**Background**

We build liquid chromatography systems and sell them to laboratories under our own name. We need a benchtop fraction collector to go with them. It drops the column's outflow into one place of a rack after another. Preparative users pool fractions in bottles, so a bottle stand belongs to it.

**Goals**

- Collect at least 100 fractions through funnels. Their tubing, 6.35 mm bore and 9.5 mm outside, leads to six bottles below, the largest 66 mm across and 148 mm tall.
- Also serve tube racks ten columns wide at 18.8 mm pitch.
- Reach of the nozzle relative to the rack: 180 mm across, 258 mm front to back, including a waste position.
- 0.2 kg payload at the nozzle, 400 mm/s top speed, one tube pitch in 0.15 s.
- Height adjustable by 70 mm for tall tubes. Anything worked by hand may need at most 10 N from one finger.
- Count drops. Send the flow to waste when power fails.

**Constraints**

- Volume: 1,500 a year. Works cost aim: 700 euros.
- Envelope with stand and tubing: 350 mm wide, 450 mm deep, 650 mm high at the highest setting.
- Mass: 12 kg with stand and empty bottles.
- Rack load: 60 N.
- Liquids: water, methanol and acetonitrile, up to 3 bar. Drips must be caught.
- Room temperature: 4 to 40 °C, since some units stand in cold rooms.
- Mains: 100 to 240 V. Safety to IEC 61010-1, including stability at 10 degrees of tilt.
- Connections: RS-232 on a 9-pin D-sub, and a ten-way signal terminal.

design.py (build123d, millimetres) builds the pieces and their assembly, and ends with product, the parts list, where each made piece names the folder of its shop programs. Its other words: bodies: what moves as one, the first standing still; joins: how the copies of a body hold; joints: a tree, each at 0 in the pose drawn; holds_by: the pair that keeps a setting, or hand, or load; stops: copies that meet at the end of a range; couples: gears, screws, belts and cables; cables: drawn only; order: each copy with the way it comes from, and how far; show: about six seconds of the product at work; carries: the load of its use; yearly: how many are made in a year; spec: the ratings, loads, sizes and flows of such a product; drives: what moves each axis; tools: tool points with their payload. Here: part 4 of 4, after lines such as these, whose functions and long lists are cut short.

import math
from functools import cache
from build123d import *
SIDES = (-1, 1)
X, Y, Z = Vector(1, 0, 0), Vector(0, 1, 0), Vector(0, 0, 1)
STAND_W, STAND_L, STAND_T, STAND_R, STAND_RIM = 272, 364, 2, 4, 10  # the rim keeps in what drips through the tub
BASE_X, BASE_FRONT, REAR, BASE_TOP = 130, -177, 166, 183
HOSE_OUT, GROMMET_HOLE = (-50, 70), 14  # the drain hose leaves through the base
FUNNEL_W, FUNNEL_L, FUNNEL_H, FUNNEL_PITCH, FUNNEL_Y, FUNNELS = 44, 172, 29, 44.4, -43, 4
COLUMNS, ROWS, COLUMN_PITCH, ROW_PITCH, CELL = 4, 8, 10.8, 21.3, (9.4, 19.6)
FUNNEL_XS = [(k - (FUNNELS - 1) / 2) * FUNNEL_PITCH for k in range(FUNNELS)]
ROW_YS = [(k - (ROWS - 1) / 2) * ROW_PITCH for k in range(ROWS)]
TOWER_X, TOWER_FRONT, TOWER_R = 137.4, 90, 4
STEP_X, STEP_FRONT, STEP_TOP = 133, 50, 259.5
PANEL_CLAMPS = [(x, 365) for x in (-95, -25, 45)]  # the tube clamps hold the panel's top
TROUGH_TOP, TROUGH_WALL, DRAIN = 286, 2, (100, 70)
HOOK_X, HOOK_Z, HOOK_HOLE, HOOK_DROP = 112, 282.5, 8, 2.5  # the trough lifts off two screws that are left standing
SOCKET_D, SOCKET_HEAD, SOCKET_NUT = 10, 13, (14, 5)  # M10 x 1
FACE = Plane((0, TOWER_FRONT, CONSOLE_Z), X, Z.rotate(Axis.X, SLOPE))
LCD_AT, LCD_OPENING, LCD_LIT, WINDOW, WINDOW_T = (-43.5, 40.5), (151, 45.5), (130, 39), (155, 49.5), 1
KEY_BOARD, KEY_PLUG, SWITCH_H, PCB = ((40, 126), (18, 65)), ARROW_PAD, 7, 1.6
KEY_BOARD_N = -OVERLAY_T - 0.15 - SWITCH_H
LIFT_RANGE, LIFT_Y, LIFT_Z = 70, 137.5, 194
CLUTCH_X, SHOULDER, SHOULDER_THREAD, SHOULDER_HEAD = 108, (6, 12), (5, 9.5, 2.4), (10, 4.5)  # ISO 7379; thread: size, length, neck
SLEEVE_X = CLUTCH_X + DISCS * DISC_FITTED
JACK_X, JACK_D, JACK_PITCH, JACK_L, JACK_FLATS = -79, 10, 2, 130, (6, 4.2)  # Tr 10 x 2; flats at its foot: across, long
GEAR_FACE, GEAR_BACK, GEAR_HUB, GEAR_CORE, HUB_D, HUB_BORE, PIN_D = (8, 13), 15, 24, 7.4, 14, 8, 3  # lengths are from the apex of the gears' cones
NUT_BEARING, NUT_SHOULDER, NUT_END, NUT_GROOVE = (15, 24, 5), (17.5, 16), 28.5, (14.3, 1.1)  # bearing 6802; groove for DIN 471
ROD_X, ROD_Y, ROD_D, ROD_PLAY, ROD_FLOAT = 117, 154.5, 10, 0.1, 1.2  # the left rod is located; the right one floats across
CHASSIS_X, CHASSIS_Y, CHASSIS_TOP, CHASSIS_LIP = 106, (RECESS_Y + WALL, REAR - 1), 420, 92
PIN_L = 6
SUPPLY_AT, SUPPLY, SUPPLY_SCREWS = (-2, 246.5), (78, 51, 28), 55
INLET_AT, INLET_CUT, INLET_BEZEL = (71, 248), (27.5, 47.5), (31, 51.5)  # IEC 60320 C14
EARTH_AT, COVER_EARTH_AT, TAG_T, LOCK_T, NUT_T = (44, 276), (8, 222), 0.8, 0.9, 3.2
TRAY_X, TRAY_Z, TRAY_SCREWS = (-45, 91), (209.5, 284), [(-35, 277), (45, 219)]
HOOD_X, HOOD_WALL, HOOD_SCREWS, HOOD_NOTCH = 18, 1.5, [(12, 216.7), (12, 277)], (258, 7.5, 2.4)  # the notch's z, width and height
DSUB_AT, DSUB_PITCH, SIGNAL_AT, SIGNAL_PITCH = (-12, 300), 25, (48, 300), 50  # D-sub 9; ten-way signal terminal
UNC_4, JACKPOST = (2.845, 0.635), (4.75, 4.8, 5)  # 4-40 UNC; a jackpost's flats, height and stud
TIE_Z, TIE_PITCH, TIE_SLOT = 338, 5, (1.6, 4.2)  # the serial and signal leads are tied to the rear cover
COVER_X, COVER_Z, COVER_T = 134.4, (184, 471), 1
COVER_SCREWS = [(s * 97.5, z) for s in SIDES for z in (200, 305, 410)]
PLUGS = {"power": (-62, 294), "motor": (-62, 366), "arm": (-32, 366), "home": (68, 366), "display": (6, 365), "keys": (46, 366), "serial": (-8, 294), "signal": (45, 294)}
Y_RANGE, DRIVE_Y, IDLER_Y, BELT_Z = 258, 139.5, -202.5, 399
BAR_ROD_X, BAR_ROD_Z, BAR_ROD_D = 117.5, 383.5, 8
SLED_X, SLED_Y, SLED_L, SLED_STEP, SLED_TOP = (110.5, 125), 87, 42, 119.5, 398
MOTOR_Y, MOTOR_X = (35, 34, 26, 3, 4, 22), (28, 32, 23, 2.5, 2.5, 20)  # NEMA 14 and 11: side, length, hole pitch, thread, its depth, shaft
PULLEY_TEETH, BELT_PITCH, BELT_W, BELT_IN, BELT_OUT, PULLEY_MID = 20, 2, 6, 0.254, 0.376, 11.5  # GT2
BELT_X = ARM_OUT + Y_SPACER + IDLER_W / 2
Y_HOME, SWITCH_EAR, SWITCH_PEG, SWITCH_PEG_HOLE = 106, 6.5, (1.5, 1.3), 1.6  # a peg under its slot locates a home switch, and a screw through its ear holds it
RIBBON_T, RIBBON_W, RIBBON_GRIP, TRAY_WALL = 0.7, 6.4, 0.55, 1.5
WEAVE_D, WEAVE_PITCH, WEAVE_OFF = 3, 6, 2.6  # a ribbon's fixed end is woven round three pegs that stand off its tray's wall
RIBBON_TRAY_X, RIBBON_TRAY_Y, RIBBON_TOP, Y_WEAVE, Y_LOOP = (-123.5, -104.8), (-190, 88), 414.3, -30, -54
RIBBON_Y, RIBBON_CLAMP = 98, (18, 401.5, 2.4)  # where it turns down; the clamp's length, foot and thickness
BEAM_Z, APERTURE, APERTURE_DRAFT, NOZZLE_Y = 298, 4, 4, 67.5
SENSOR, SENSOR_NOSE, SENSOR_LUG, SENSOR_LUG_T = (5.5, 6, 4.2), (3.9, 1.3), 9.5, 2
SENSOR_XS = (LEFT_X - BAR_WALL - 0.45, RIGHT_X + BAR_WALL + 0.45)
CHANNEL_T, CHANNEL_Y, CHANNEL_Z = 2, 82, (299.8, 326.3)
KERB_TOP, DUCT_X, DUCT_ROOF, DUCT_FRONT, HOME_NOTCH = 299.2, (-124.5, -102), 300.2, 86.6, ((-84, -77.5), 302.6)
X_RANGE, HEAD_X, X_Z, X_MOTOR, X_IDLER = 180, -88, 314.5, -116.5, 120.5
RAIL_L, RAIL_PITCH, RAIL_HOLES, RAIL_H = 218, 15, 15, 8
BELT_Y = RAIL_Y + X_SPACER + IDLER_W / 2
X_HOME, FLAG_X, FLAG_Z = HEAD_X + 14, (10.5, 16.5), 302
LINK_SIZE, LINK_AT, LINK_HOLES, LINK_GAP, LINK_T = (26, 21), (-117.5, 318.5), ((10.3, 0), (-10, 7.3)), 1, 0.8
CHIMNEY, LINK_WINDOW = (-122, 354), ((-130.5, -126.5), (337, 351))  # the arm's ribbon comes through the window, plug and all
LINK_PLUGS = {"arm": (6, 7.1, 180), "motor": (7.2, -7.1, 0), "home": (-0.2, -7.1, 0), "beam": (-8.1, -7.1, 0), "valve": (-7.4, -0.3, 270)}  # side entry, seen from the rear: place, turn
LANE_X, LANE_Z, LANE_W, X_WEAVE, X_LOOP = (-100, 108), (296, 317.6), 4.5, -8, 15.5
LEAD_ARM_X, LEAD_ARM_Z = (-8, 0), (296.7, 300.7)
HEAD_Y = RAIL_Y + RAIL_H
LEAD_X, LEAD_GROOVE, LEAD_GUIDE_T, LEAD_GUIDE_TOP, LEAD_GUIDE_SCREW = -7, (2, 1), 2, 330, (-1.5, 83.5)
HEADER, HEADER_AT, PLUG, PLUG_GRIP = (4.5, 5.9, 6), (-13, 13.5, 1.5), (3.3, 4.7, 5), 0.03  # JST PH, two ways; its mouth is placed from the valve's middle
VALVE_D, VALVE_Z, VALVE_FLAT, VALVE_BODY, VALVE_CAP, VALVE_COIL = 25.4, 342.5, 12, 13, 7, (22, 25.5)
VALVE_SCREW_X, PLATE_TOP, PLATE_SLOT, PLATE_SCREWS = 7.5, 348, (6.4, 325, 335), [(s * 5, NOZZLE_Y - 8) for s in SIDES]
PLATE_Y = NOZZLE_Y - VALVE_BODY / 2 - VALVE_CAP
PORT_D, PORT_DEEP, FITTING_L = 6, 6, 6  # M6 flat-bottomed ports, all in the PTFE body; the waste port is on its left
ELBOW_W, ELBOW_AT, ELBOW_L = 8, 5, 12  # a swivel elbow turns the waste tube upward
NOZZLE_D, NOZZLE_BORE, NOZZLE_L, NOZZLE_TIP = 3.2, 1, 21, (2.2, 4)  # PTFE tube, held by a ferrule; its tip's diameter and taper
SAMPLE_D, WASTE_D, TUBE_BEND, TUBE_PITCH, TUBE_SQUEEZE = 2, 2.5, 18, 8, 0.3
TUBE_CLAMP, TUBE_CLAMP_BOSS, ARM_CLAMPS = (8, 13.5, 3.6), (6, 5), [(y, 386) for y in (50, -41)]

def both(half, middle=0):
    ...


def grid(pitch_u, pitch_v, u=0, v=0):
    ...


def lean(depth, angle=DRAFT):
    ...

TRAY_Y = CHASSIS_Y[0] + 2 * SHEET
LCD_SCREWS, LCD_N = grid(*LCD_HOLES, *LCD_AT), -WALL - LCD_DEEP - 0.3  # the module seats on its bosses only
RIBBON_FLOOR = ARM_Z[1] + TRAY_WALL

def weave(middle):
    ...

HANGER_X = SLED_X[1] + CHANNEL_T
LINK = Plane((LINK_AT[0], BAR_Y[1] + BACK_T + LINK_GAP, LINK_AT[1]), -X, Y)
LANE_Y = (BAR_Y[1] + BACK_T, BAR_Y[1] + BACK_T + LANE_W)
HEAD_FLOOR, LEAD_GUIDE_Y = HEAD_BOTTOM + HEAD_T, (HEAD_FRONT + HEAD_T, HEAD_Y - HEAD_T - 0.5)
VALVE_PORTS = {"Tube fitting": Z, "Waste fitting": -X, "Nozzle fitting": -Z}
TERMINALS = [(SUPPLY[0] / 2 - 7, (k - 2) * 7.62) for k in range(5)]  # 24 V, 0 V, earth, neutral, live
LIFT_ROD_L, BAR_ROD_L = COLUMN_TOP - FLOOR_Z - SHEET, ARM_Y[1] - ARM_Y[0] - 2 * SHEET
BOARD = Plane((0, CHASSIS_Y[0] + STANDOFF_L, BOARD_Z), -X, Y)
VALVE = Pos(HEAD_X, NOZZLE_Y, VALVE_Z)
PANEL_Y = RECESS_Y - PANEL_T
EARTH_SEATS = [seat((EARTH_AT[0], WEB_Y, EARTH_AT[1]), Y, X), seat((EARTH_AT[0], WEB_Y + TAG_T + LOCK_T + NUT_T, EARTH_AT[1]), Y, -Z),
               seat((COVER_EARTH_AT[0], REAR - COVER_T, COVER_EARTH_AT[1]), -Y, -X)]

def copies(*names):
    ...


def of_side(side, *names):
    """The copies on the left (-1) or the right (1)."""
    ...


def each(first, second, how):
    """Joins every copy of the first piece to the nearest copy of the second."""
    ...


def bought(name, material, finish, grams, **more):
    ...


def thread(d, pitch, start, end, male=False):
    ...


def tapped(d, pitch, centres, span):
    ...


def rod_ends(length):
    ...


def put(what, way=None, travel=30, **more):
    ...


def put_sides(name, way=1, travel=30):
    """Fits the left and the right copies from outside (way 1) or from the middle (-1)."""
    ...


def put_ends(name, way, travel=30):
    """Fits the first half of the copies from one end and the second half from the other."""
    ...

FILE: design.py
def earth(k, way):
    return [put(copy, way) for copy in (copies("Earth tag", "Earth blade")[k - 1], f"Earth washer-{k}", f"Earth nut-{k}")]


def group(name, *steps):
    return {"group": name, "steps": list(steps)}


SHELL, BLACK, ZINC, STEEL, ALLOY = "#dcdce3 plastic", "black plastic", "zinc steel", "stainless steel", "aluminium"
GALVANISED, STAINLESS, ABS = "galvanised steel DX51D", "stainless steel 304", "ABS V0"
MADE = {
    "Stand plate": (STAINLESS, "#9da1a6 brushed steel"), "Stand post": ("aluminium 6061-T6", "#2c2c30 anodised aluminium"), "Stand rail": ("aluminium 5052-H32", "#d8d8df paint"),
    "Base": (STAINLESS, "#55554f brushed steel"), "Left rail cap": (ABS, SHELL), "Right rail cap": (ABS, SHELL), "Column": (GALVANISED, ZINC),
    "Rack tub": ("PP", SHELL), "Adapter plate": (STAINLESS, STEEL), "Funnel adapter": ("PP", "white plastic"),
    "Chassis": (GALVANISED, ZINC), "Lift guide": ("aluminium 6063-T6", ALLOY), "Gear bracket": ("aluminium 6063-T6", ALLOY),
    "Lift shaft": ("stainless steel 303", STEEL), "Knob gear": ("PA6", BLACK), "Nut gear": ("acetal (POM)", "white plastic"),
    "Height knob": (ABS, SHELL), "Main board": ("FR4", "green plastic"),
    "Mains tray": ("aluminium 5052-H32", ALLOY), "Rear cover": (GALVANISED, ZINC), "Tower shell": (ABS, SHELL), "Splash panel": (STAINLESS, "#6a6a70 brushed steel"), "Drain trough": ("PP", SHELL),
    "Console": (ABS, SHELL), "Display window": ("acrylic", "clear"), "Key overlay": ("PET", SHELL), "Key board": ("FR4", "green plastic"),
    "Left arm channel": (GALVANISED, "#707072 steel"), "Right arm channel": (GALVANISED, "#707072 steel"), "Frame cover": (ABS, SHELL), "Lid": ("acrylic", "#b8aeb8 clear"),
    "Bearing block": ("aluminium 6061-T6", ALLOY), "Cross shaft": ("stainless steel 303", STEEL),
    "Front buffer": ("rubber NBR", "black rubber"), "Rear buffer": ("rubber NBR", "black rubber"),
    "Y carriage": ("aluminium 6063-T6", ALLOY), "Y belt clamp": ("acetal (POM)", BLACK),
    "Crossbar channel": ("aluminium 5052-H32", ALLOY), "Crossbar cover": (ABS, SHELL), "Crossbar back": ("aluminium 5052-H32", ALLOY),
    "Junction board": ("FR4", "white plastic"), "Head bracket": (STAINLESS, STEEL), "Valve plate": (STAINLESS, STEEL),
    "X belt clamp": ("acetal (POM)", BLACK), "Drop nozzle": ("PTFE", "white plastic"),
    "Ribbon tray": (ABS, SHELL), "Ribbon clamp": ("acetal (POM)", BLACK), "Cable tray": (ABS, SHELL), "Nut plate": (STAINLESS, STEEL),
    "Jack plate": (STAINLESS, STEEL), "Clutch sleeve": ("brass C360", "brass"), "Mains hood": (ABS, BLACK), "Tube clamp": ("acetal (POM)", BLACK),
    "Motor spacer": (STAINLESS, STEEL), "Junction cover": (ABS, SHELL), "Lead guide": ("acetal (POM)", BLACK),
}
STANDARD = {
    "STUD M4x12": ["Stand stud", "Earth stud"], "CLINCH M4": ["Column nut", "Chassis nut"], "CLINCH M3": ["Panel nut", "Tray nut", "Cover nut", "Arm clamp nut"], "STANDOFF M3x10": ["Board standoff"],
    "ISO10642 M4x12": ["Stand screw"], "ISO7045 M4x12": ["Rear foot screw"], "ISO7045 M4x10": ["Column screw", "Lead screw bolt"], "ISO7380 M4x10": ["Gear bracket screw"], "ISO7380 M4x16": ["Collector screw"],
    "ISO7045 M4x8": ["Lift rod screw", "Guide screw", "Y rod screw"],
    "ISO7045 M4x6": ["Arm screw"], "ISO7045 M3x16": ["Y idler screw"], "ISO7045 M3x12": ["Panel clamp screw"],
    "ISO7045 M3x8": ["Y clamp screw", "Panel screw", "Arm clamp screw", "Valve screw"], "ISO7045 M3x3": ["Supply screw"],
    "ISO7045 M3x6": ["Board screw", "Cover screw", "Tray screw", "Hood screw", "Y motor screw", "Hanger screw"],
    "ISO7045 M2.5x5": ["X motor screw"], "ISO10642 M2x4": ["Bracket screw", "Ribbon clamp screw", "Lead guide screw"],
    "ISO7045 M2x4": ["Y switch screw", "X switch screw", "X clamp screw", "Plate screw", "Junction screw", "Junction cover screw", "Cable tray screw"],
    "ISO4762 M2x5": ["X rail screw"], "STUD M3x25": ["X idler stud"],
    "TAPPING 3.9x16": ["Front foot screw"], "TAPPING 2.9x9.5": ["Trough screw", "Frame screw"], "TAPPING 2.2x9.5": ["Console screw"],
    "TAPPING 2.2x6.5": ["Display screw", "Key board screw", "Crossbar screw", "Ribbon tray screw", "Sensor screw"], "ISO4026 M3x5": ["Y set screw", "X set screw"],
    "ISO4032 M4": ["Earth nut"], "ISO4032 M3": ["Y idler nut", "X idler nut"], "ISO7089 M3": ["Valve washer"],
    "DIN6799 6": ["E-clip"], "BEARING 625": ["Bearing outer ring", "Bearing inner ring"], "BEARING 6802": ["Nut bearing outer ring", "Nut bearing inner ring"],
}
FOOT, BUSH = "rubber foot 20 x 10, screw hole M4, 9 kg", "filled pa6 with solid lubricant"
STEPPER_Y, STEPPER_X = "NEMA stepper motor 14, 35 x 34, double D shaft 5, 0.18 N m, 0.8 A", "NEMA stepper motor 11, 28 x 32, D shaft 5, 0.06 N m, 0.67 A"
GUIDE, IDLER = f"profile rail and carriage miniature 7, standard, {RAIL_L} long, 0.98 kN", "toothed idler GT2, 20 teeth, 6 mm belt, on ball bearings, bore 3"
DISPLAY, DIVERTER = "graphic LCD module 240 x 64, 180 x 65, LED backlight 5 V 0.5 W, with its own negative supply", "three-way solenoid valve, PTFE, M6 ports, 300 kPa, 24 V 2.2 W, with JST PH header"
PULLEY = bought("timing pulley GT2, 20 teeth, 6 mm belt, bore 5", "aluminium 6061", ALLOY, 6, threads=[thread(3, 0.5, (0, 2.5, 3.5), (0, 8, 3.5))])
HOME_SWITCH = bought("slotted optical switch, 3.4 mm gap, 5 V 20 mA, with locating peg and lead", "PC", BLACK, 1)
LOCATING_PIN = bought(f"slotted spring pin ISO 8752 3 x {PIN_L}, heavy duty, 6.32 kN", "spring steel", "oiled spring steel", 0.2, flexible=True)
BOUGHT = {
    "Bottle 250 ml": bought("media bottle 250 ml, 33-430 neck", "glass", "clear", 190, prop=True),
    "Bottle 125 ml": bought("media bottle 125 ml, 33-430 neck", "glass", "clear", 115, prop=True),
    "Foot": bought(FOOT, "rubber", "black rubber", 2.79), "Foot washer": bought(FOOT, ZINC, ZINC, 0.58),
    "Grommet": bought("rubber grommet for a 14 mm hole, 14 x 10, 1.5 mm panel", "rubber", "black rubber", 1.06, flexible=True),
    "Lift rod": bought(f"ground shaft 10 h6 x {LIFT_ROD_L:g}, both ends tapped M4", "hardened shaft steel", "chrome", 123, threads=rod_ends(LIFT_ROD_L)),
    "Y rod": bought(f"ground shaft 8 h6 x {BAR_ROD_L:g}, both ends tapped M4", "hardened shaft steel", "chrome", 144, threads=rod_ends(BAR_ROD_L)),
    "Guide bush": bought("flanged plain bush 10 x 12 x 15, flange 18, plastic", BUSH, "dark grey plastic", 0.96),
    "Shaft bush": bought("flanged plain bush 8 x 10 x 5.5, flange 15, plastic", BUSH, "dark grey plastic", 0.37),
    "Carriage bush": bought("flanged plain bush 8 x 10 x 10, flange 15, plastic", BUSH, "dark grey plastic", 0.55),
    "Spring pin": bought("slotted spring pin ISO 8752 3 x 12, heavy duty, 6.32 kN", "spring steel", "oiled spring steel", 0.393, flexible=True),
    "Guide pin": LOCATING_PIN, "Arm pin": LOCATING_PIN, "Nut plate pin": LOCATING_PIN,
    "Lead screw": bought(f"lead screw Tr 10 x 2, rolled, {JACK_L} long, one end with two flats and tapped M4", "stainless steel 304", STEEL, 63,
                         threads=[thread(JACK_D, JACK_PITCH, (0, 0, 0), (0, 0, JACK_L - JACK_FLATS[1]), True), *tapped(4, 0.7, [(0, 0)], (-JACK_FLATS[1], 10 - JACK_FLATS[1]))]),
    "Lead screw washer": bought("large washer ISO 7093 M4, 4.3 x 12 x 1", "stainless steel A2", STEEL, 0.77),
    "Shim ring": bought("shim ring 15 x 21 x 1, steel, DIN 988", "steel strip, cold rolled", "steel", 1.332),
    "Circlip": bought("shaft circlip DIN 471 15 x 1, groove 14.3 x 1.1", "spring steel", "blackened spring steel", 0.718),
    "Clutch screw": bought("shoulder screw 6 x 12, M5, ISO 7379, 12.9", "alloy steel 12.9", "blackened steel", 6.4,
                           threads=[thread(SHOULDER_THREAD[0], 0.8, (0, 0, -SHOULDER_THREAD[2]), (0, 0, -SHOULDER_THREAD[1]), True)]),
    "Clutch spring": bought("disc spring DIN 2093 B, 12.5 x 6.2 x 0.5, 293 N", "spring steel 51CrV4", "phosphated, dark grey", 0.36, flexible=True),
    "Earth blade": bought("stud tab M4, tinned, blade 6.3 x 0.8", "brass, tinned", "tin", 0.7),
    "Earth tag": bought("earth tag M4, tinned, crimp barrel for 1.5 mm2", "copper, tinned", "tin", 0.7),
    "Earth washer": bought("spring lock washer M4, DIN 127 B, 4.1 x 7.6 x 0.9", ZINC, ZINC, 0.186),
    "Power supply": bought("enclosed power supply 24 V 25 W, 1.1 A, 78 x 51 x 28", ALLOY, ALLOY, 170, threads=tapped(3, 0.5, [(x, 0) for x in both(SUPPLY_SCREWS / 2)], (0, 2))),
    "Mains inlet": bought("IEC appliance inlet with switch and fuse, C14, 10 A, snap-in, 1.5 mm", "pa6", BLACK, 29),  # holds a 5 x 20 fuse, T 1 A, in the live pole
    "Serial socket": bought("D-sub 9 panel plug, 4-40 inserts", ZINC, "nickel", 8, threads=tapped(*UNC_4, [(x, 0) for x in both(DSUB_PITCH / 2)], (0, -3))),
    "Jackpost": bought("D-sub jackpost, 4-40 UNC male and female, hexagon 4.75 x 4.8", "brass, nickel plated", "nickel", 0.8,
                       threads=[thread(*UNC_4, (0, 0, 0), (0, 0, -JACKPOST[2]), True), *tapped(*UNC_4, [(0, 0)], (JACKPOST[1], 1))]),
    "Cable tie": bought("cable tie 2.5 x 100, nylon, 80 N", "pa66", "white plastic", 0.3, flexible=True),
    "Signal terminal": bought("through-panel terminal block, 10 ways, 3.5 pitch, M3 flanges", "pa6", "green plastic", 14, threads=tapped(3, 0.5, [(x, 0) for x in both(SIGNAL_PITCH / 2)], (0, -4))),
    "Drain socket": bought("countersunk bulkhead drain M10 x 1, barb for 5 mm bore", "PP", "white plastic", 0.7, threads=[thread(SOCKET_D, 1, (0, 0, -2), (0, 0, -9), True)]),
    "Drain nut": bought("plastic back nut M10 x 1, 14 across flats", "PP", "white plastic", 0.4, threads=[thread(SOCKET_D, 1, (0, 0, 0), (0, 0, SOCKET_NUT[1]))]),
    "Display frame": bought(DISPLAY, "steel", "#5c5c62 paint", 25), "Display glass": bought(DISPLAY, "glass", "#5cb040 plastic", 60), "Display board": bought(DISPLAY, "FR4", "green plastic", 35),
    "Y motor": bought(STEPPER_Y, "laminated steel", "black paint", 130, threads=tapped(3, 0.5, grid(MOTOR_Y[2], MOTOR_Y[2]), (0, -MOTOR_Y[4]))),
    "Y motor rotor": bought(STEPPER_Y, "stainless steel 303", "ground steel", 42),
    "X motor": bought(STEPPER_X, "laminated steel", "black paint", 85, threads=tapped(2.5, 0.45, grid(MOTOR_X[2], MOTOR_X[2]), (0, -MOTOR_X[4]))),
    "X motor rotor": bought(STEPPER_X, "stainless steel 303", "ground steel", 25),
    "Coupling": bought("slit shaft coupling 16 x 22, bores 5, 0.5 N m", "aluminium 7075", ALLOY, 9, threads=[thread(3, 0.5, (0, 2.5, z), (0, 8, z)) for z in both(7)]),
    "Y pulley": PULLEY, "X pulley": PULLEY,
    "Y belt": bought(f"timing belt round-tooth 2 mm, 6 wide, open, {2 * (DRIVE_Y - IDLER_Y) + 40:g} long", "rubber", "black rubber", 5.4, flexible=True),
    "X belt": bought(f"timing belt round-tooth 2 mm, 6 wide, open, {2 * (X_IDLER - X_MOTOR) + 40:g} long", "rubber", "black rubber", 3.8, flexible=True),
    "Y idler": bought(IDLER, "aluminium 6061", ALLOY, 3.5), "Y idler hub": bought(IDLER, "bearing steel", "steel", 1.5),
    "X idler": bought(IDLER, "aluminium 6061", ALLOY, 3.5), "X idler hub": bought(IDLER, "bearing steel", "steel", 1.5),
    "Y idler spacer": bought("aluminium round spacer M3 x 3, plain, outside 6", ALLOY, ALLOY, 0.16),
    "X idler spacer": bought("aluminium round spacer M3 x 10, plain, outside 6", ALLOY, ALLOY, 0.54),
    "Junction spacer": bought("nylon round spacer M2 x 1, outside 4", "pa6", "white plastic", 0.01),
    "Stand spacer": bought("aluminium round spacer M4 x 10, plain, outside 8", ALLOY, ALLOY, 0.96),
    "Y home switch": HOME_SWITCH, "X home switch": HOME_SWITCH,
    "X rail": bought(GUIDE, "bearing steel", "ground steel", 48),
    "X carriage": bought(GUIDE, "bearing steel", "ground steel", 10, threads=tapped(2, 0.4, grid(8, 12), (RAIL_H, RAIL_H - 2.5))),
    "X rail buffer": bought("stopper plug for miniature rail 7", "TPU", "black rubber", 0.1),
    "Drop beam emitter": bought("infrared emitter 940 nm, narrow beam, in a housing with nose and screw lug, 20 mA, with lead", "PC", BLACK, 0.5),
    "Drop beam receiver": bought("phototransistor with daylight filter, in a housing with nose and screw lug, 5 V, with lead", "PC", BLACK, 0.5),
    "Valve body": bought(DIVERTER, "PTFE", "white plastic", 13, threads=[thread(PORT_D, 1, way * VALVE_FLAT, way * (VALVE_FLAT - PORT_DEEP)) for way in VALVE_PORTS.values()]),
    "Valve cap": bought(DIVERTER, "PPS", BLACK, 6, threads=[thread(3, 0.5, (x, PLATE_Y - NOZZLE_Y, 0), (x, PLATE_Y - NOZZLE_Y + 6, 0)) for x in both(VALVE_SCREW_X)]),
    "Valve cap screw": bought(DIVERTER, "stainless steel A2", STEEL, 0.5), "Valve coil": bought(DIVERTER, "steel", "black paint", 57),
    "Valve plug": bought("plug housing JST PH, 2 ways, with crimp contacts, 2 A", "pa66", "white plastic", 0.1),
    **{name: bought(f"flangeless {kind} M6 with ETFE ferrule, for {tube} mm tube", "PCTFE", "white plastic", grams, threads=[thread(PORT_D, 1, (0, 0, 0), (0, 0, -PORT_DEEP), True)])
       for name, (kind, tube, grams) in zip(VALVE_PORTS, (("tube fitting", SAMPLE_D, 0.8), ("swivel elbow tube fitting", WASTE_D, 1.9), ("tube fitting", NOZZLE_D, 0.8)))},
}
PIECES = {name: {"folder": name.lower().replace(" ", "_"), "material": material, "finish": finish} for name, (material, finish) in MADE.items()}
PIECES |= {name: {"bought": size} for size, names in STANDARD.items() for name in names} | BOUGHT
for name in ("Valve screw", "Valve washer", "Plate screw", "Bracket screw", "Lead guide screw", "Panel screw", "Panel clamp screw", "Arm clamp screw", "Trough screw", "Stand screw", "Collector screw"):  # where liquid may splash
    PIECES[name]["material"] = "stainless steel A2"
for name in ("Stand stud", "X idler stud"):  # harder than the plates that they are pressed into
    PIECES[name]["material"] = "stainless steel 410, hardened"
# Metal-to-metal threads on the drives and on what they shake are fitted with medium thread lock; none goes near ABS or acrylic.
for name in ("Y set screw", "X set screw", "Y idler nut", "X idler nut", "Y motor screw", "X motor screw", "Y rod screw", "Lift rod screw", "Arm screw", "Guide screw",
             "Hanger screw", "X rail screw", "Bracket screw", "Plate screw", "Y clamp screw", "X clamp screw", "Supply screw", "Lead screw bolt", "Gear bracket screw", "Ribbon clamp screw",
             "Clutch screw", "Lead guide screw", "Jackpost"):
    PIECES[name]["lock"] = "thread lock"
PIECES["Nut gear"]["threads"] = tapped(JACK_D, JACK_PITCH, [(0, 0)], (GEAR_BACK, NUT_END))

BODIES = {
    "stand": copies("Stand plate"),
    "tower": copies("Chassis", "Chassis nut", "Board standoff", "Panel nut", "Tray nut", "Cover nut", "Earth stud", "Earth tag", "Earth blade", "Earth washer", "Earth nut",
                    "Mains tray", "Tray screw", "Mains hood", "Hood screw", "Jackpost", "Cable tie", "Drain nut", "Lift guide", "Guide bush", "Guide screw", "Guide pin", "Shaft bush",
                    "Gear bracket", "Gear bracket screw", "Nut bearing outer ring", "Arm pin", "Ribbon tray", "Ribbon tray screw",
                    "Power supply", "Supply screw", "Main board", "Board screw", "Rear cover", "Cover screw", "Mains inlet", "Serial socket", "Signal terminal",
                    "Tower shell", "Splash panel", "Panel screw", "Drain trough", "Trough screw", "Drain socket", "Console", "Console screw", "Display window", "Display frame",
                    "Display glass", "Display board", "Display screw", "Key overlay", "Key board", "Key board screw", "Left arm channel", "Right arm channel", "Arm screw",
                    "Frame cover", "Frame screw", "Lid", "Tube clamp", "Panel clamp screw", "Arm clamp screw", "Arm clamp nut",
                    "Y motor", "Y motor screw", "Bearing block", "Bearing outer ring", "Y belt",
                    "Y idler hub", "Y idler spacer", "Y idler screw", "Y idler nut", "Y rod", "Y rod screw", "Front buffer", "Rear buffer", "Y home switch", "Y switch screw"),
    "lift shaft": copies("Lift shaft", "Knob gear", "Spring pin", "E-clip", "Clutch screw", "Clutch spring"),
    "knob": copies("Clutch sleeve", "Height knob"),
    "lift nut": copies("Nut gear", "Nut bearing inner ring", "Shim ring", "Circlip"),
    "Y rotor": copies("Y motor rotor", "Coupling", "Cross shaft", "Bearing inner ring", "Y pulley", "Y set screw"),
    "left idler": ["Y idler-1"], "right idler": ["Y idler-2"],
    "crossbar": copies("Y carriage", "Carriage bush", "Y belt clamp", "Y clamp screw", "Crossbar channel", "Hanger screw", "Crossbar cover", "Crossbar back", "Crossbar screw",
                       "X rail", "X rail screw", "X rail buffer", "X motor", "Motor spacer", "X motor screw", "X belt", "X idler hub", "X idler spacer", "X idler stud", "X idler nut",
                       "Nut plate", "Nut plate pin", "Ribbon clamp", "Ribbon clamp screw", "Cable tray", "Cable tray screw", "Junction cover", "Junction cover screw",
                       "X home switch", "X switch screw", "Drop beam receiver", "Drop beam emitter", "Sensor screw", "Junction board", "Junction spacer", "Junction screw"),
    "X rotor": copies("X motor rotor", "X pulley", "X set screw"),
    "X idler": copies("X idler"),
    "head": copies("X carriage", "Head bracket", "Bracket screw", "X belt clamp", "X clamp screw", "Valve plate", "Plate screw", "Valve body", "Valve cap", "Valve cap screw", "Valve coil",
                   "Valve plug", "Lead guide", "Lead guide screw", "Valve washer", "Valve screw", "Tube fitting", "Waste fitting", "Nozzle fitting", "Drop nozzle"),
}

# The ball bearings are a light press on their ground shaft and a push fit in their seat; both are drawn size for size
JOINS = [join for first, second, how in (
    ("Stand stud", "Stand plate", "press"), ("Column nut", "Column", "press"), ("Chassis nut", "Chassis", "press"), ("Board standoff", "Chassis", "press"),
    ("Panel nut", "Chassis", "press"), ("Tray nut", "Chassis", "press"), ("Cover nut", "Chassis", "press"), ("Key overlay", "Console", "glue"),
    ("Guide bush", "Lift guide", "press"), ("Carriage bush", "Y carriage", "press"), ("Guide pin", "Lift guide", "press"), ("Arm pin", "Chassis", "press"),
    ("Nut bearing outer ring", "Gear bracket", "press"), ("Nut bearing inner ring", "Nut gear", "press"), ("Circlip", "Nut gear", "snap"),
    ("X idler stud", "Nut plate", "press"), ("Nut plate pin", "Nut plate", "press"), ("Drop nozzle", "Nozzle fitting", "crimp"),
    ("Spring pin", "Lift shaft", "press"), ("Height knob", "Clutch sleeve", "press"), ("Bearing outer ring", "Bearing block", "press"), ("Bearing inner ring", "Cross shaft", "press"),
    ("X rail buffer", "X rail", "press"), ("Front buffer", "Y rod", "press"), ("Rear buffer", "Y rod", "press"),
    ("Arm clamp nut", "Right arm channel", "press"), ("Valve plug", "Valve coil", "press"), ("Cable tie", "Rear cover", "tie"), ("Grommet", "Base", "snap"),
    ("Display window", "Console", "glue"), ("Mains inlet", "Mains tray", "snap"), ("E-clip", "Lift shaft", "snap"),
    ("Foot", "Stand rail", "rests"), ("Bottle 250 ml", "Stand plate", "rests"), ("Bottle 125 ml", "Stand plate", "rests"), ("Rack tub", "Base", "rests"),
    ("Adapter plate", "Rack tub", "rests"), ("Funnel adapter", "Adapter plate", "rests"), ("Lid", "Frame cover", "rests"), ("Drain trough", "Tower shell", "rests"),
) for join in each(first, second, how)]
JOINS += [[first, second, "press"] for first, second in (("Earth stud-1", "Chassis-1"), ("Earth stud-2", "Rear cover-1"), ("Shaft bush-1", "Chassis-1"), ("Shaft bush-2", "Gear bracket-1"))]

FACE_UP = FACE.z_dir
ORDER = [
    put("Stand plate"), put("Stand stud", -Z), put("Stand post", Z), put("Stand rail", Z), put("Stand screw", Z),
    *[group(f"lift guide {k}", put(f"Lift guide-{k}"), put(f"Guide bush-{k}", -Z), put(f"Guide bush-{k + 2}", Z)) for k in (1, 2)],
    group("nut bearing", put(copies("Nut bearing outer ring", "Nut bearing inner ring"))),
    group("gear bracket", put("Gear bracket"), put("Shaft bush-2", -X), put("@nut bearing", -Z, 40), put("Nut gear", -Z, 45), put("Shim ring", Z), put("Circlip", Z)),
    group("Y motor", put(copies("Y motor", "Y motor rotor"))),
    *[group(f"bearing {k}", put([f"Bearing outer ring-{k}", f"Bearing inner ring-{k}"])) for k in (1, 2)],
    group("cross shaft", put("Cross shaft"), put("@bearing 1", X, 40), put("@bearing 2", X)),
    group("mains tray", put("Mains tray"), put("Power supply", Y, 60), put("Supply screw", -Y), put("Mains inlet", Y, 40)),
    group("clutch", put("Clutch screw"), put("Clutch sleeve", -X), *[put(copy, -X) for copy in copies("Clutch spring")[::-1]]),
    group("right arm", put("Right arm channel"), put("Arm clamp nut", X)),
    group("chassis",
          put("Chassis"), *put_sides("Chassis nut", -1), put("Board standoff", -Y), put("Panel nut", Y, 10), put("Tray nut", -Y), put("Cover nut", -Y, 10),
          put("Earth stud-1", -Y), put("Shaft bush-1", X), put("@gear bracket", path=[[10, 0, 0], [0, 60, 0]]), put("Gear bracket screw", -Y),
          put("Knob gear", -Z, 45), put("Lift shaft", X, 200), put("Spring pin", Y, 40), put("E-clip", -Z, 20), put("@clutch", X),
          put("@Y motor", X), put("Bearing block", -X), put("Coupling", X), put("@cross shaft", X, 190), put(copies("Y set screw")[2:], Z),
          put("Left arm channel", -X), put("@right arm", X), *put_sides("Arm pin"), *put_sides("Arm screw"), *put_sides("Y motor screw"),
          put("@lift guide 1", -X), put("@lift guide 2", X), *put_sides("Guide pin"), *put_sides("Guide screw"),
          put("@mains tray", Y, 60), put("Tray screw", Y, 60), *earth(1, Y), *earth(2, Y), put("Mains hood", Y, 60), put("Hood screw", Y, 60),
          put("Main board", Y, 50), put("Board screw", Y, 50)),
    *[group(f"Y rod {k}", put(f"Y carriage-{k}"), put(f"Carriage bush-{k}", -Y), put(f"Carriage bush-{k + 2}", Y), put(f"Y rod-{k}", -Y, 110),
            put(f"Front buffer-{k}", -Y), put(f"Rear buffer-{k}", Y, 60)) for k in (1, 2)],
    group("console", put("Console"), put("Display window", FACE_UP), put("Key overlay", FACE_UP), put("Key board", -FACE_UP), put("Key board screw", -FACE_UP),
          put(copies("Display frame", "Display glass", "Display board"), -FACE_UP), put("Display screw", -FACE_UP)),
    group("shell", put("Tower shell"), put("Drain socket", Z), put("Drain nut", -Z), put("Trough screw", -Y), put("@console", FACE_UP), put("Console screw", -FACE_UP, 12)),
    group("rear cover", put("Rear cover"), put("Earth stud-2", Y), *earth(3, -Y), put("Serial socket", -Y), put("Jackpost", Y),
          put("Signal terminal", -Y), put(copies("Cover screw")[len(COVER_SCREWS):], Y), put("Cable tie", in_place="tied")),
    group("valve", put(copies("Valve body", "Valve cap", "Valve cap screw", "Valve coil")), put("Drop nozzle", -Z), *[put(name, way, 35) for name, way in VALVE_PORTS.items()]),
    group("nut plate", put("Nut plate"), put("X idler stud", -Y), put("Nut plate pin", Y)),
    group("crossbar cover", put("Crossbar cover"), *[put(name, path=[[s * 1.4, 0, 0], [0, 40, 0]]) for s, name in zip(SIDES, ("Drop beam receiver", "Drop beam emitter"))], put("Sensor screw", Y, 40)),
    group("head bracket", put("Head bracket"), put("Lead guide", Z, 40), put("Lead guide screw", Z)),  # with the valve's ribbon in the guide

    group("crossbar",
          put("Crossbar channel"), put(copies("X rail", "X carriage"), Y), put(copies("X rail screw")[1:], Y),
          put("X rail screw-1", Y, aside={"X carriage-1": [RAIL_PITCH, 0, 0]}), put("X rail buffer", Y),
          put("Motor spacer", -Y), put(copies("X motor", "X motor rotor"), -Y), put("X motor screw", Y), put("X pulley", Y), put("X set screw", Z, 6),
          put("@nut plate", -Y), put("X idler spacer", Y), put(copies("X idler", "X idler hub"), Y), put("X idler nut", Y), put("X belt", in_place="threaded"),
          put("X home switch", Y), put("X switch screw", Y), put("@crossbar cover", -Y, 60),  # with the leads in their ducts
          put("@head bracket", path=[[20, 0, 0], [0, 0, -45]]), put("Bracket screw", Y), put("X belt clamp", Y), put("X clamp screw", Y),
          # With the belt's ends in the clamp, the idler is drawn outward to 15 N a run, and its nut is tightened to 0.35 N m.
          put("Crossbar back", Y), put("Crossbar screw", Y), put("Junction spacer", Y), put("Junction board", Y), put("Junction screw", Y), put("Cable tray", Y), put("Cable tray screw", Y),
          # All five sockets of the junction board lie open now, and are plugged before its cover goes on.
          put("Junction cover", Y), put("Junction cover screw", Y), put("Ribbon clamp", -X), put("Ribbon clamp screw", -X),
          put("Valve plate", Z), put("Plate screw", Z), put("@valve", Z, 40), put("Valve washer", -Y), put("Valve screw", -Y), put("Valve plug", path=[[0, 0, -5.5], [-5, 0, 0], [0, 0, 35]])),
    group("column", put("Column"), put("Column nut", Z), put("@chassis", Y, 420), put("Lift rod", -Z, 210), put("Lift rod screw", Z), put("Lead screw", -Z, JACK_L + 10)),
    group("collector",
          put("Base"), put("Grommet", Z), put("Jack plate", Z), put("@column", Z), put("Column screw", -Z), put("Lead screw washer", -Z), put("Lead screw bolt", -Z),
          *[put([f"Foot-{k}", f"Foot washer-{k}"], -Z) for k in (3, 4)], put("Rear foot screw", -Z),
          *put_sides("Y pulley"), put(copies("Y set screw")[:2], Z), *put_sides("Y idler screw", -1), *put_sides("Y idler spacer"),
          *[put(of_side(s, "Y idler", "Y idler hub"), X * s) for s in SIDES], *put_sides("Y idler nut"),
          put("@Y rod 1", -X), put("@Y rod 2", X), *put_ends("Y rod screw", Y), put("Y belt", in_place="threaded"),
          *[put(of_side(s, "Y belt clamp"), path=[[0, 0, 5.1], [s * 30, 0, 0]]) for s in SIDES], put("Y clamp screw", Z),
          put("Y home switch", X, aside={copy: [0, -10, 0] for copy in of_side(1, "Y carriage", "Carriage bush", "Y belt clamp", "Y clamp screw")}), put("Y switch screw", X),
          put("@shell", -Y, 400), put("Splash panel", -Y), put("Panel screw", -Y), put("Height knob", X, 45),
          put(copies("Tube clamp")[:len(PANEL_CLAMPS)], -Y), put("Panel clamp screw", -Y), put(copies("Tube clamp")[len(PANEL_CLAMPS):], -X), put("Arm clamp screw", -X),
          put(copies("Left rail cap", "Right rail cap"), -Y), *[put([f"Foot-{k}", f"Foot washer-{k}"], -Z) for k in (1, 2)], put("Front foot screw", -Z),
          put("Drain trough", path=[[0, 0, HOOK_DROP], [0, -60, 0]]), put("@rear cover", Y, 40), put(copies("Cover screw")[:len(COVER_SCREWS)], Y),
          put("@crossbar", -Y, 360), *put_sides("Hanger screw", 1, 8),
          put("Ribbon tray", Z), put("Ribbon tray screw", -Z),
          put("Frame cover", Z, 50), put("Frame screw", -Z, 45), put("Lid", Z)),
    put("Stand spacer", Z), put("@collector", Z), put("Collector screw", path=[[0, 0, 40], [0, -260, 0]]), put("Rack tub", path=[[0, 0, 18], [0, -260, 0]]), put("Adapter plate", path=[[0, 0, 12], [0, -260, 0]]),
    put("Funnel adapter", path=[[0, 0, 14], [0, -260, 0]]), *[put(name, path=[[0, 0, STAND_RIM + 1], [0, -330, 0]]) for name in ("Bottle 250 ml", "Bottle 125 ml")],
]


def cable(d, finish, *runs, radius=None):
    """A cable through the corners of its runs, each (body, corner, corner, ...); every corner is rounded, by its fourth number if it has one."""
    bodies, corners, radii = zip(*[(body, Vector(tuple(corner)[:3]), (*corner, radius or 3.3 * d)[3]) for body, *path in runs for corner in path])
    ways = [(b - a).normalized() for a, b in zip(corners, corners[1:])]
    through = [(bodies[0], corners[0], ways[0])]
    for body, corner, r, before, after in zip(bodies[1:], corners[1:], radii[1:], ways, ways[1:]):
        lead = lean(r, before.get_angle(after) / 2)
        through += [(body, corner - before * lead, before), (body, corner + after * lead, after)] if lead > 0.01 else [(body, corner, after)]
    through.append((bodies[-1], corners[-1], ways[-1]))
    return {"d": d, "finish": finish, "through": [[body, [round(v, 2) for v in at], [round(v, 3) for v in way]] for body, at, way in through]}


def to_plug(name, stand_off=12, shift=0):
    """The last two corners of a lead to a socket of the main board."""
    x, z = PLUGS[name]
    top = BOARD.origin.Y + PCB + 6
    return (x + shift, top + stand_off, z), (x + shift, top, z)


def link_mouth(name, shift=0):
    """The mouth of a socket of the junction board."""
    u, v, turn = LINK_PLUGS[name]
    return LINK.from_local_coords(Vector(u + shift, v, LINK_T + 1.5) + Vector(0, -2.6).rotate(Axis.Z, turn))


def to_link(name, y, z, shift=0):
    """The last corners of a lead that enters the floor's duct at y and z, and rises behind the back plate to its socket."""
    mouth = link_mouth(name, shift)
    return (mouth.X, y, z), (mouth.X, mouth.Y, z), mouth


def woven(middle):
    """A ribbon's corners round three pegs: (along the wall, off the wall)."""
    r, (first, _, last) = 3 * RIBBON_T, weave(middle)
    slope = math.degrees(math.asin(2 * r / WEAVE_PITCH))
    return [(first + lean(r, slope / 2), WEAVE_OFF - r), (middle, WEAVE_OFF + r / math.cos(math.radians(slope))), (last - lean(r, slope / 2), WEAVE_OFF - r)]


def service_loop(name, at, way):
    """A lead from a socket of the rear cover, through its tie, to the main board; it is long enough to be plugged with the cover held away."""
    (x, z), plug, tied, top = at, PLUGS[name][0], REAR - COVER_T - 0.5, TIE_Z + 14
    return ((x, REAR - 10, z), (x, 152, z), (x, 152, z + 12), (x, tied, TIE_Z - 8), (x, tied, top), (x + way * 45, 152, top), (x + way * 45, 146, z + 30), (plug, 146, z + 30),
            *to_plug(name, 9.9))


def under_console(x, up, n):
    return [FACE.from_local_coords((x, up, n - drop)) for drop in (0, 7)]


def terminal(k, out=0, y=TRAY_Y + 10):
    return SUPPLY_AT[0] + SUPPLY[0] / 2 - 2 + out, y, SUPPLY_AT[1] - TERMINALS[k][1]


def inlet_tab(x, z, y):
    return [(INLET_AT[0] + x, depth, INLET_AT[1] + z) for depth in (CHASSIS_Y[1] - 32, y)]


def tube_to_anchor(d, side):
    """A tube's way along the tower's left side and through the five clamps, in their lower (-1) or upper (1) grooves."""
    sunk, outside, (last, middle) = (d - TUBE_SQUEEZE) / 2, -TOWER_X - TUBE_BEND, PANEL_CLAMPS[-1]
    y, z, x, high = PANEL_Y - sunk, middle + side * TUBE_PITCH / 2, CHASSIS_X - sunk, ARM_CLAMPS[0][1] + side * TUBE_PITCH / 2
    return ((outside, STAND_L / 2, z), (outside, y, z), (last + 35, y, z), (x - 2, TOWER_FRONT - 3, middle + 3 + 2 * side), (x, ARM_CLAMPS[0][0] + 14, high),
            (x, ARM_CLAMPS[1][0] - TUBE_CLAMP[0] / 2, high))


def tube_loop(d, side, front, over, crest, fitting):
    """A tube from the rear to its anchor, and its free loop: forward, over to the left, back under the lid, and down to its fitting."""
    way = tube_to_anchor(d, side)
    (x, y, z), (u, v, w) = way[-1], fitting
    loop = (x, y - front, z, front - 2), (over, y - front + 3, z + 20, 80), (u + 33, v - 48, crest, 70), (u + 8, v - 12, w + 34, 40)
    return ("tower", *way, *loop), ("head", (u, v, w + 13, 40), fitting)


def through_hood(k):
    """The corners of one of three leads that leave the hood side by side, over the supply's case."""
    y, z = TRAY_Y + SUPPLY[2] + 1.4, HOOD_NOTCH[0] + 2.3 * k
    return (SUPPLY_AT[0] + SUPPLY[0] / 2 + 6, y, z), (-20 - 8 * (1 - k), y, z)


def barrel(k, out=0):
    """A point on the way into an earth tag."""
    return (EARTH_SEATS[k] * Pos(16 + out, 0, 2.2)).position


ROOF_Z, OVER_Z = 413, CHASSIS_TOP + 3  # ways of the cables in the arms and over the chassis
SOLE_Z, LIP_Y, LIP_Z = 298.2, CHANNEL_Y - 0.9, KERB_TOP + 0.95  # ways of the leads in the crossbar
FIXED_X, MOVING_X, EDGE_Z = RIBBON_TRAY_X[1] - 0.5, -HANGER_X - RIBBON_T / 2, RIBBON_FLOOR + RIBBON_W / 2 + 0.2  # the arm's ribbon
LANE_MID, LANE_TOP, LANE_LOW, LANE_ARM = sum(LANE_Y) / 2, LANE_Z[1] - 0.5, LANE_Z[0] + 0.5, sum(LEAD_ARM_Z) / 2  # the valve's ribbon
GROOVE_X, GROOVE_Y, GROOVE_Z = HEAD_X + LEAD_X, LEAD_GUIDE_Y[0] + 0.45, HEAD_FLOOR + 0.45  # its way on the head
VALVE_PLUG = (VALVE * Pos(HEADER_AT)).position - 2 * Z
SAMPLE_TOP, WASTE_TOP = (HEAD_X, NOZZLE_Y, VALVE_Z + VALVE_FLAT + FITTING_L), (HEAD_X - VALVE_FLAT - ELBOW_AT, NOZZLE_Y, VALVE_Z + ELBOW_L)
CABLES = [
    # The inlet's tabs take insulated flag receptacles
    cable(1.9, "brown plastic", ("tower", *inlet_tab(-7, -15.5, 126.3), (55, 126.3, INLET_AT[1] - 18), terminal(4, 8), terminal(4))),
    cable(1.9, "blue plastic", ("tower", *inlet_tab(7, -15.5, 123.5), (59, 123.5, INLET_AT[1] - 14), terminal(3, 8), terminal(3))),
    cable(1.9, "green plastic", ("tower", *inlet_tab(0, -11.5, 126.5), (INLET_AT[0], 126.5, 268), barrel(0, 5), barrel(0))),
    cable(1.9, "green plastic", ("tower", barrel(1), barrel(1, 13.5), terminal(2))),
    cable(1.9, "green plastic", ("tower", barrel(1), barrel(1, 8), *through_hood(-1), (-36, barrel(2).Y, COVER_EARTH_AT[1]), barrel(2))),
    cable(1.6, "red plastic", ("tower", terminal(0), terminal(0, 7), *through_hood(1), (-20, 148, TRAY_Z[1] + 3), (-48, 148, TRAY_Z[1] + 3), *to_plug("power", shift=1.25))),
    cable(1.6, "black plastic", ("tower", terminal(1), terminal(1, 6), *through_hood(0), (-28, 153, TRAY_Z[1] + 3), (-48, 153, TRAY_Z[1] + 3), *to_plug("power", 17, -1.25))),
    cable(2.4, "black plastic", ("tower", (-80, 150, BELT_Z - MOTOR_Y[0] / 2), (-80, 150, PLUGS["motor"][1]), *to_plug("motor", 14)), radius=7.3),
    cable(1.4, "grey plastic", ("tower", (109.3, Y_HOME, BELT_Z + 3.5), (109.3, Y_HOME, ROOF_Z), (109.3, 120, ROOF_Z), (109.3, 120, OVER_Z), (PLUGS["home"][0], 148, OVER_Z), *to_plug("home"))),
    cable(1, "grey plastic", ("tower", *under_console(LCD_AT[0] + 33, LCD_AT[1] - 10, LCD_N - PCB - 6), (PLUGS["display"][0], 148, 410), *to_plug("display"))),
    cable(1, "grey plastic", ("tower", *under_console(*KEY_PLUG, KEY_BOARD_N - PCB - 5), (PLUGS["keys"][0], 148, 410), *to_plug("keys"))),
    cable(1, "grey plastic", ("tower", *service_loop("serial", DSUB_AT, -1))),
    cable(1, "grey plastic", ("tower", *service_loop("signal", SIGNAL_AT, -1))),
    cable(RIBBON_T, "grey plastic",
          ("tower", *to_plug("arm")[::-1], (PLUGS["arm"][0], 148, OVER_Z + 1), (FIXED_X, 130, OVER_Z + 1), (FIXED_X, 112, OVER_Z + 1), (FIXED_X, 100, EDGE_Z),
           *[(RIBBON_TRAY_X[1] - off, y, EDGE_Z) for y, off in woven(Y_WEAVE)[::-1]], *[(x, Y_LOOP, EDGE_Z, 11) for x in (FIXED_X, MOVING_X)]),
          ("crossbar", (MOVING_X, RIBBON_Y - 12, EDGE_Z), (MOVING_X, RIBBON_Y, EDGE_Z), (MOVING_X, RIBBON_Y, sum(LINK_WINDOW[1]) / 2),
           (sum(LINK_WINDOW[0]) / 2, link_mouth("arm").Y, sum(LINK_WINDOW[1]) / 2), link_mouth("arm") + 6 * Z, link_mouth("arm")), radius=3 * RIBBON_T),
    cable(1.6, "black plastic", ("crossbar", (-120, 54, X_Z - MOTOR_X[0] / 2 - 0.8), (-120, 70, SOLE_Z), *to_link("motor", 86, SOLE_Z))),
    cable(1.2, "grey plastic", ("crossbar", *[(SENSOR_XS[0] - SENSOR[0] / 2, NOZZLE_Y + y, z) for y, z in ((SENSOR[1] / 2, BEAM_Z), (6, BEAM_Z), (11, SOLE_Z - 1.7))],
                                *to_link("beam", 92, SOLE_Z - 1.7, -1))),
    cable(1.2, "grey plastic", ("crossbar", *[(SENSOR_XS[1] + SENSOR[0] / 2, y, z) for y, z in ((NOZZLE_Y + SENSOR[1] / 2, BEAM_Z), (NOZZLE_Y + 5, BEAM_Z), (LIP_Y, LIP_Z + 0.3))],
                                (100, LIP_Y, LIP_Z), (-102, LIP_Y, LIP_Z), (-105.5, LIP_Y, SOLE_Z - 0.3), *to_link("beam", 84, SOLE_Z - 0.3, 1))),
    cable(1.2, "grey plastic", ("crossbar", *[(X_HOME - x, y, LIP_Z + 1.3) for x, y in ((2.5, 85), (5.5, 85), (9, LIP_Y))], (-101.3, LIP_Y, LIP_Z + 1.3), (-105, LIP_Y, SOLE_Z + 0.9),
                                *to_link("home", LIP_Y, SOLE_Z + 0.6))),
    cable(RIBBON_T, "black plastic",
          ("crossbar", link_mouth("valve"), link_mouth("valve") + 3 * X, (LANE_X[0] - 1.8, LANE_MID, LANE_TOP),
           *[(x, LANE_MID, LANE_Z[1] - off) for x, off in woven(X_WEAVE)], *[(X_LOOP, LANE_MID, z, 10) for z in (LANE_TOP, LANE_LOW)]),
          ("head", (HEAD_X + 4, LANE_MID, LANE_ARM), (GROOVE_X, LANE_MID, LANE_ARM), (GROOVE_X, HEAD_Y + 1, LANE_ARM), (GROOVE_X, HEAD_Y - 1.6, GROOVE_Z), (GROOVE_X, GROOVE_Y, GROOVE_Z),
           (GROOVE_X, GROOVE_Y, LEAD_GUIDE_TOP + 2.5), VALVE_PLUG - 7 * Z, VALVE_PLUG), radius=3 * RIBBON_T),
    # PTFE tubes. Their loops of 300 and 330 nest one in the other and only ever turn right; over the whole range they keep radii of 13 and 17,
    # stay 45 above the funnels and drag the head with 0.3 N, or 2.6 N in the front right corner. At 300 ml/min a metre of the waste tube leaves 105 kPa on the valve.
    cable(SAMPLE_D, "white plastic", *tube_loop(SAMPLE_D, -1, 31, 30, 412, SAMPLE_TOP), radius=TUBE_BEND),
    cable(WASTE_D, "white plastic", *tube_loop(WASTE_D, 1, 38, 18, 416, WASTE_TOP), radius=TUBE_BEND),
    # Drain hose, silicone 8 x 5
    cable(8, "white rubber", ("tower", (*DRAIN, STEP_TOP - 20.2), (*DRAIN, 195)), ("stand", (*HOSE_OUT, 195), (*HOSE_OUT, 135), (HOSE_OUT[0], STAND_L / 2, 135)), radius=25),
]

TURN = PULLEY_TEETH * BELT_PITCH  # travel of a belt for one turn of its motor
KNOB_RANGE = 360 * LIFT_RANGE / JACK_PITCH
TIP = [HEAD_X, NOZZLE_Y, VALVE_Z - VALVE_FLAT - NOZZLE_L]


def over(cell):
    """The move that brings the nozzle over a funnel: (adapter, column, row)."""
    adapter, column, row = cell
    return {"X": round(FUNNEL_XS[adapter] + (column - (COLUMNS - 1) / 2) * COLUMN_PITCH - HEAD_X, 1), "Y": round(NOZZLE_Y - FUNNEL_Y - ROW_YS[row], 1)}


product = {
    "name": "Benchtop fraction collector with funnel rack and bottle stand",
    "yearly": 1500,
    "pieces": PIECES,
    "bodies": BODIES,
    "joins": JOINS,
    "joints": [
        {"name": "lift", "type": "slide", "on": "stand", "moves": "tower", "at": [0, ROD_Y, LIFT_Z], "axis": [0, 0, 1], "range": [0, LIFT_RANGE],
         "holds_by": ["Nut gear-1", "Lead screw-1"]},
        {"name": "knob", "type": "hinge", "on": "tower", "moves": "lift shaft", "at": [0, LIFT_Y, LIFT_Z], "axis": [-1, 0, 0], "range": [0, KNOB_RANGE]},
        {"name": "clutch", "type": "hinge", "on": "lift shaft", "moves": "knob", "at": [SLEEVE_X, LIFT_Y, LIFT_Z], "axis": [-1, 0, 0], "holds_by": ["Clutch spring-3", "Clutch sleeve-1"]},
        {"name": "lift nut", "type": "hinge", "on": "tower", "moves": "lift nut", "at": [JACK_X, LIFT_Y, LIFT_Z], "axis": [0, 0, 1]},
        {"name": "Y", "type": "slide", "on": "tower", "moves": "crossbar", "at": [0, SLED_Y, BAR_ROD_Z], "axis": [0, -1, 0], "range": [0, Y_RANGE]},
        {"name": "Y rotor", "type": "hinge", "on": "tower", "moves": "Y rotor", "at": [0, DRIVE_Y, BELT_Z], "axis": [1, 0, 0]},
        *[{"name": name, "type": "hinge", "on": "tower", "moves": name, "at": [s * BELT_X, IDLER_Y, BELT_Z], "axis": [1, 0, 0]} for s, name in zip(SIDES, ("left idler", "right idler"))],
        {"name": "X", "type": "slide", "on": "crossbar", "moves": "head", "at": [HEAD_X, HEAD_Y, X_Z], "axis": [1, 0, 0], "range": [0, X_RANGE]},
        {"name": "X rotor", "type": "hinge", "on": "crossbar", "moves": "X rotor", "at": [X_MOTOR, BELT_Y, X_Z], "axis": [0, 1, 0]},
        {"name": "X idler", "type": "hinge", "on": "crossbar", "moves": "X idler", "at": [X_IDLER, BELT_Y, X_Z], "axis": [0, 1, 0]},
    ],
    "stops": [{"joint": "lift", "at": 0, "between": ["Chassis-1", "Base-1"]}, {"joint": "lift", "at": LIFT_RANGE, "between": ["Guide bush-3", "Column-1"]},
              {"joint": "Y", "at": 0, "between": ["Carriage bush-3", "Rear buffer-1"]}, {"joint": "Y", "at": Y_RANGE, "between": ["Carriage bush-1", "Front buffer-1"]}],
    "couples": [
        {"follows": "lift nut", "drive": "knob", "ratio": 1, "between": ["Nut gear-1", "Knob gear-1"]},
        {"follows": "lift", "drive": "lift nut", "ratio": JACK_PITCH / 360, "between": ["Lead screw-1", "Nut gear-1"]},
        {"follows": "Y rotor", "drive": "Y", "ratio": -360 / TURN, "between": ["Y pulley-1", "Y belt clamp-1"], "belt": "Y belt-1"},
        {"follows": "left idler", "drive": "Y rotor", "between": ["Y idler-1", "Y pulley-1"], "belt": "Y belt-1"},
        {"follows": "right idler", "drive": "Y rotor", "between": ["Y idler-2", "Y pulley-2"], "belt": "Y belt-2"},
        {"follows": "X rotor", "drive": "X", "ratio": -360 / TURN, "between": ["X pulley-1", "X belt clamp-1"], "belt": "X belt-1"},
        {"follows": "X idler", "drive": "X rotor", "between": ["X idler-1", "X pulley-1"], "belt": "X belt-1"},
    ],
    # Rated pull is half the motor's holding torque over the pulley's pitch radius; peak is all of it.
    "drives": [{"joint": "Y", "by": ["Y motor-1", "Y motor rotor-1"], "rated": 14, "peak": 28, "speed": 400, "brake": False},
               {"joint": "X", "by": ["X motor-1", "X motor rotor-1"], "rated": 4.7, "peak": 9.4, "speed": 400, "brake": False}],
    "tools": [{"on": "Drop nozzle-1", "at": TIP, "payload_kg": 0.2}],
    # Mains, 100-240 V, comes through the fused and switched inlet to the 24 V 1.1 A supply, which feeds the main board.
    # 24 V: two TMC2226 drivers (Y 0.8 A, X 0.67 A rms in the coils, less at rest) and the valve's MOSFET (2.2 W); without current the valve sends the flow to waste.
    # 5 V, 0.5 A from the board's converter: controller, clock, display, keys, serial line, signal terminal and Y home switch.
    # Fused 5 V: the drivers' logic and, by the arm's ribbon to the junction board, the X home switch and the drop beam.
    # The beam's signal comes back between ground and 5 V; the main board filters it, amplifies its changes elevenfold and compares them with a trimmer's level.
    # There is no emergency stop: at the END key or the terminal's end input, the controller releases the valve and disables both drivers.
    # Each lead of several cores is drawn as one round cable, and a ribbon by its thickness
    "cables": CABLES,
    "order": ORDER,
    "show": [{"move": {"knob": KNOB_RANGE / 2}, "seconds": 1}, {"move": {"knob": 0}, "seconds": 1},
             *[{"move": over(cell), "seconds": seconds} for cell, seconds in (((0, 0, 0), 1), ((0, 1, 0), 0.3), ((0, 2, 0), 0.3), ((0, 3, 0), 0.3), ((0, 3, 1), 0.3), ((3, 3, 1), 0.8), ((3, 3, 7), 0.8))],
             {"move": {"X": 0, "Y": 0}, "seconds": 0.8}],
    "carries": [{"on": ["Rack tub-1"], "newtons": 60}],
    # The valve's inside is drawn as open bores from the inlet to the nozzle and to waste, without its seats
    "spec": {"grams": 10600, "volts": 230, "watts": 23,
             "work": [{"drive": "knob", "by": "finger", "out": "lift", "travel": LIFT_RANGE, "newtons": 2}],
             "flows": [{"of": "water", "bar": 3, "in": [HEAD_X, NOZZLE_Y, VALVE_Z + VALVE_FLAT + 5], "out": out, "bore": 0.8}
                       for out in ([HEAD_X, NOZZLE_Y, TIP[2] + 1], [*WASTE_TOP[:2], WASTE_TOP[2] - 1])]},
}
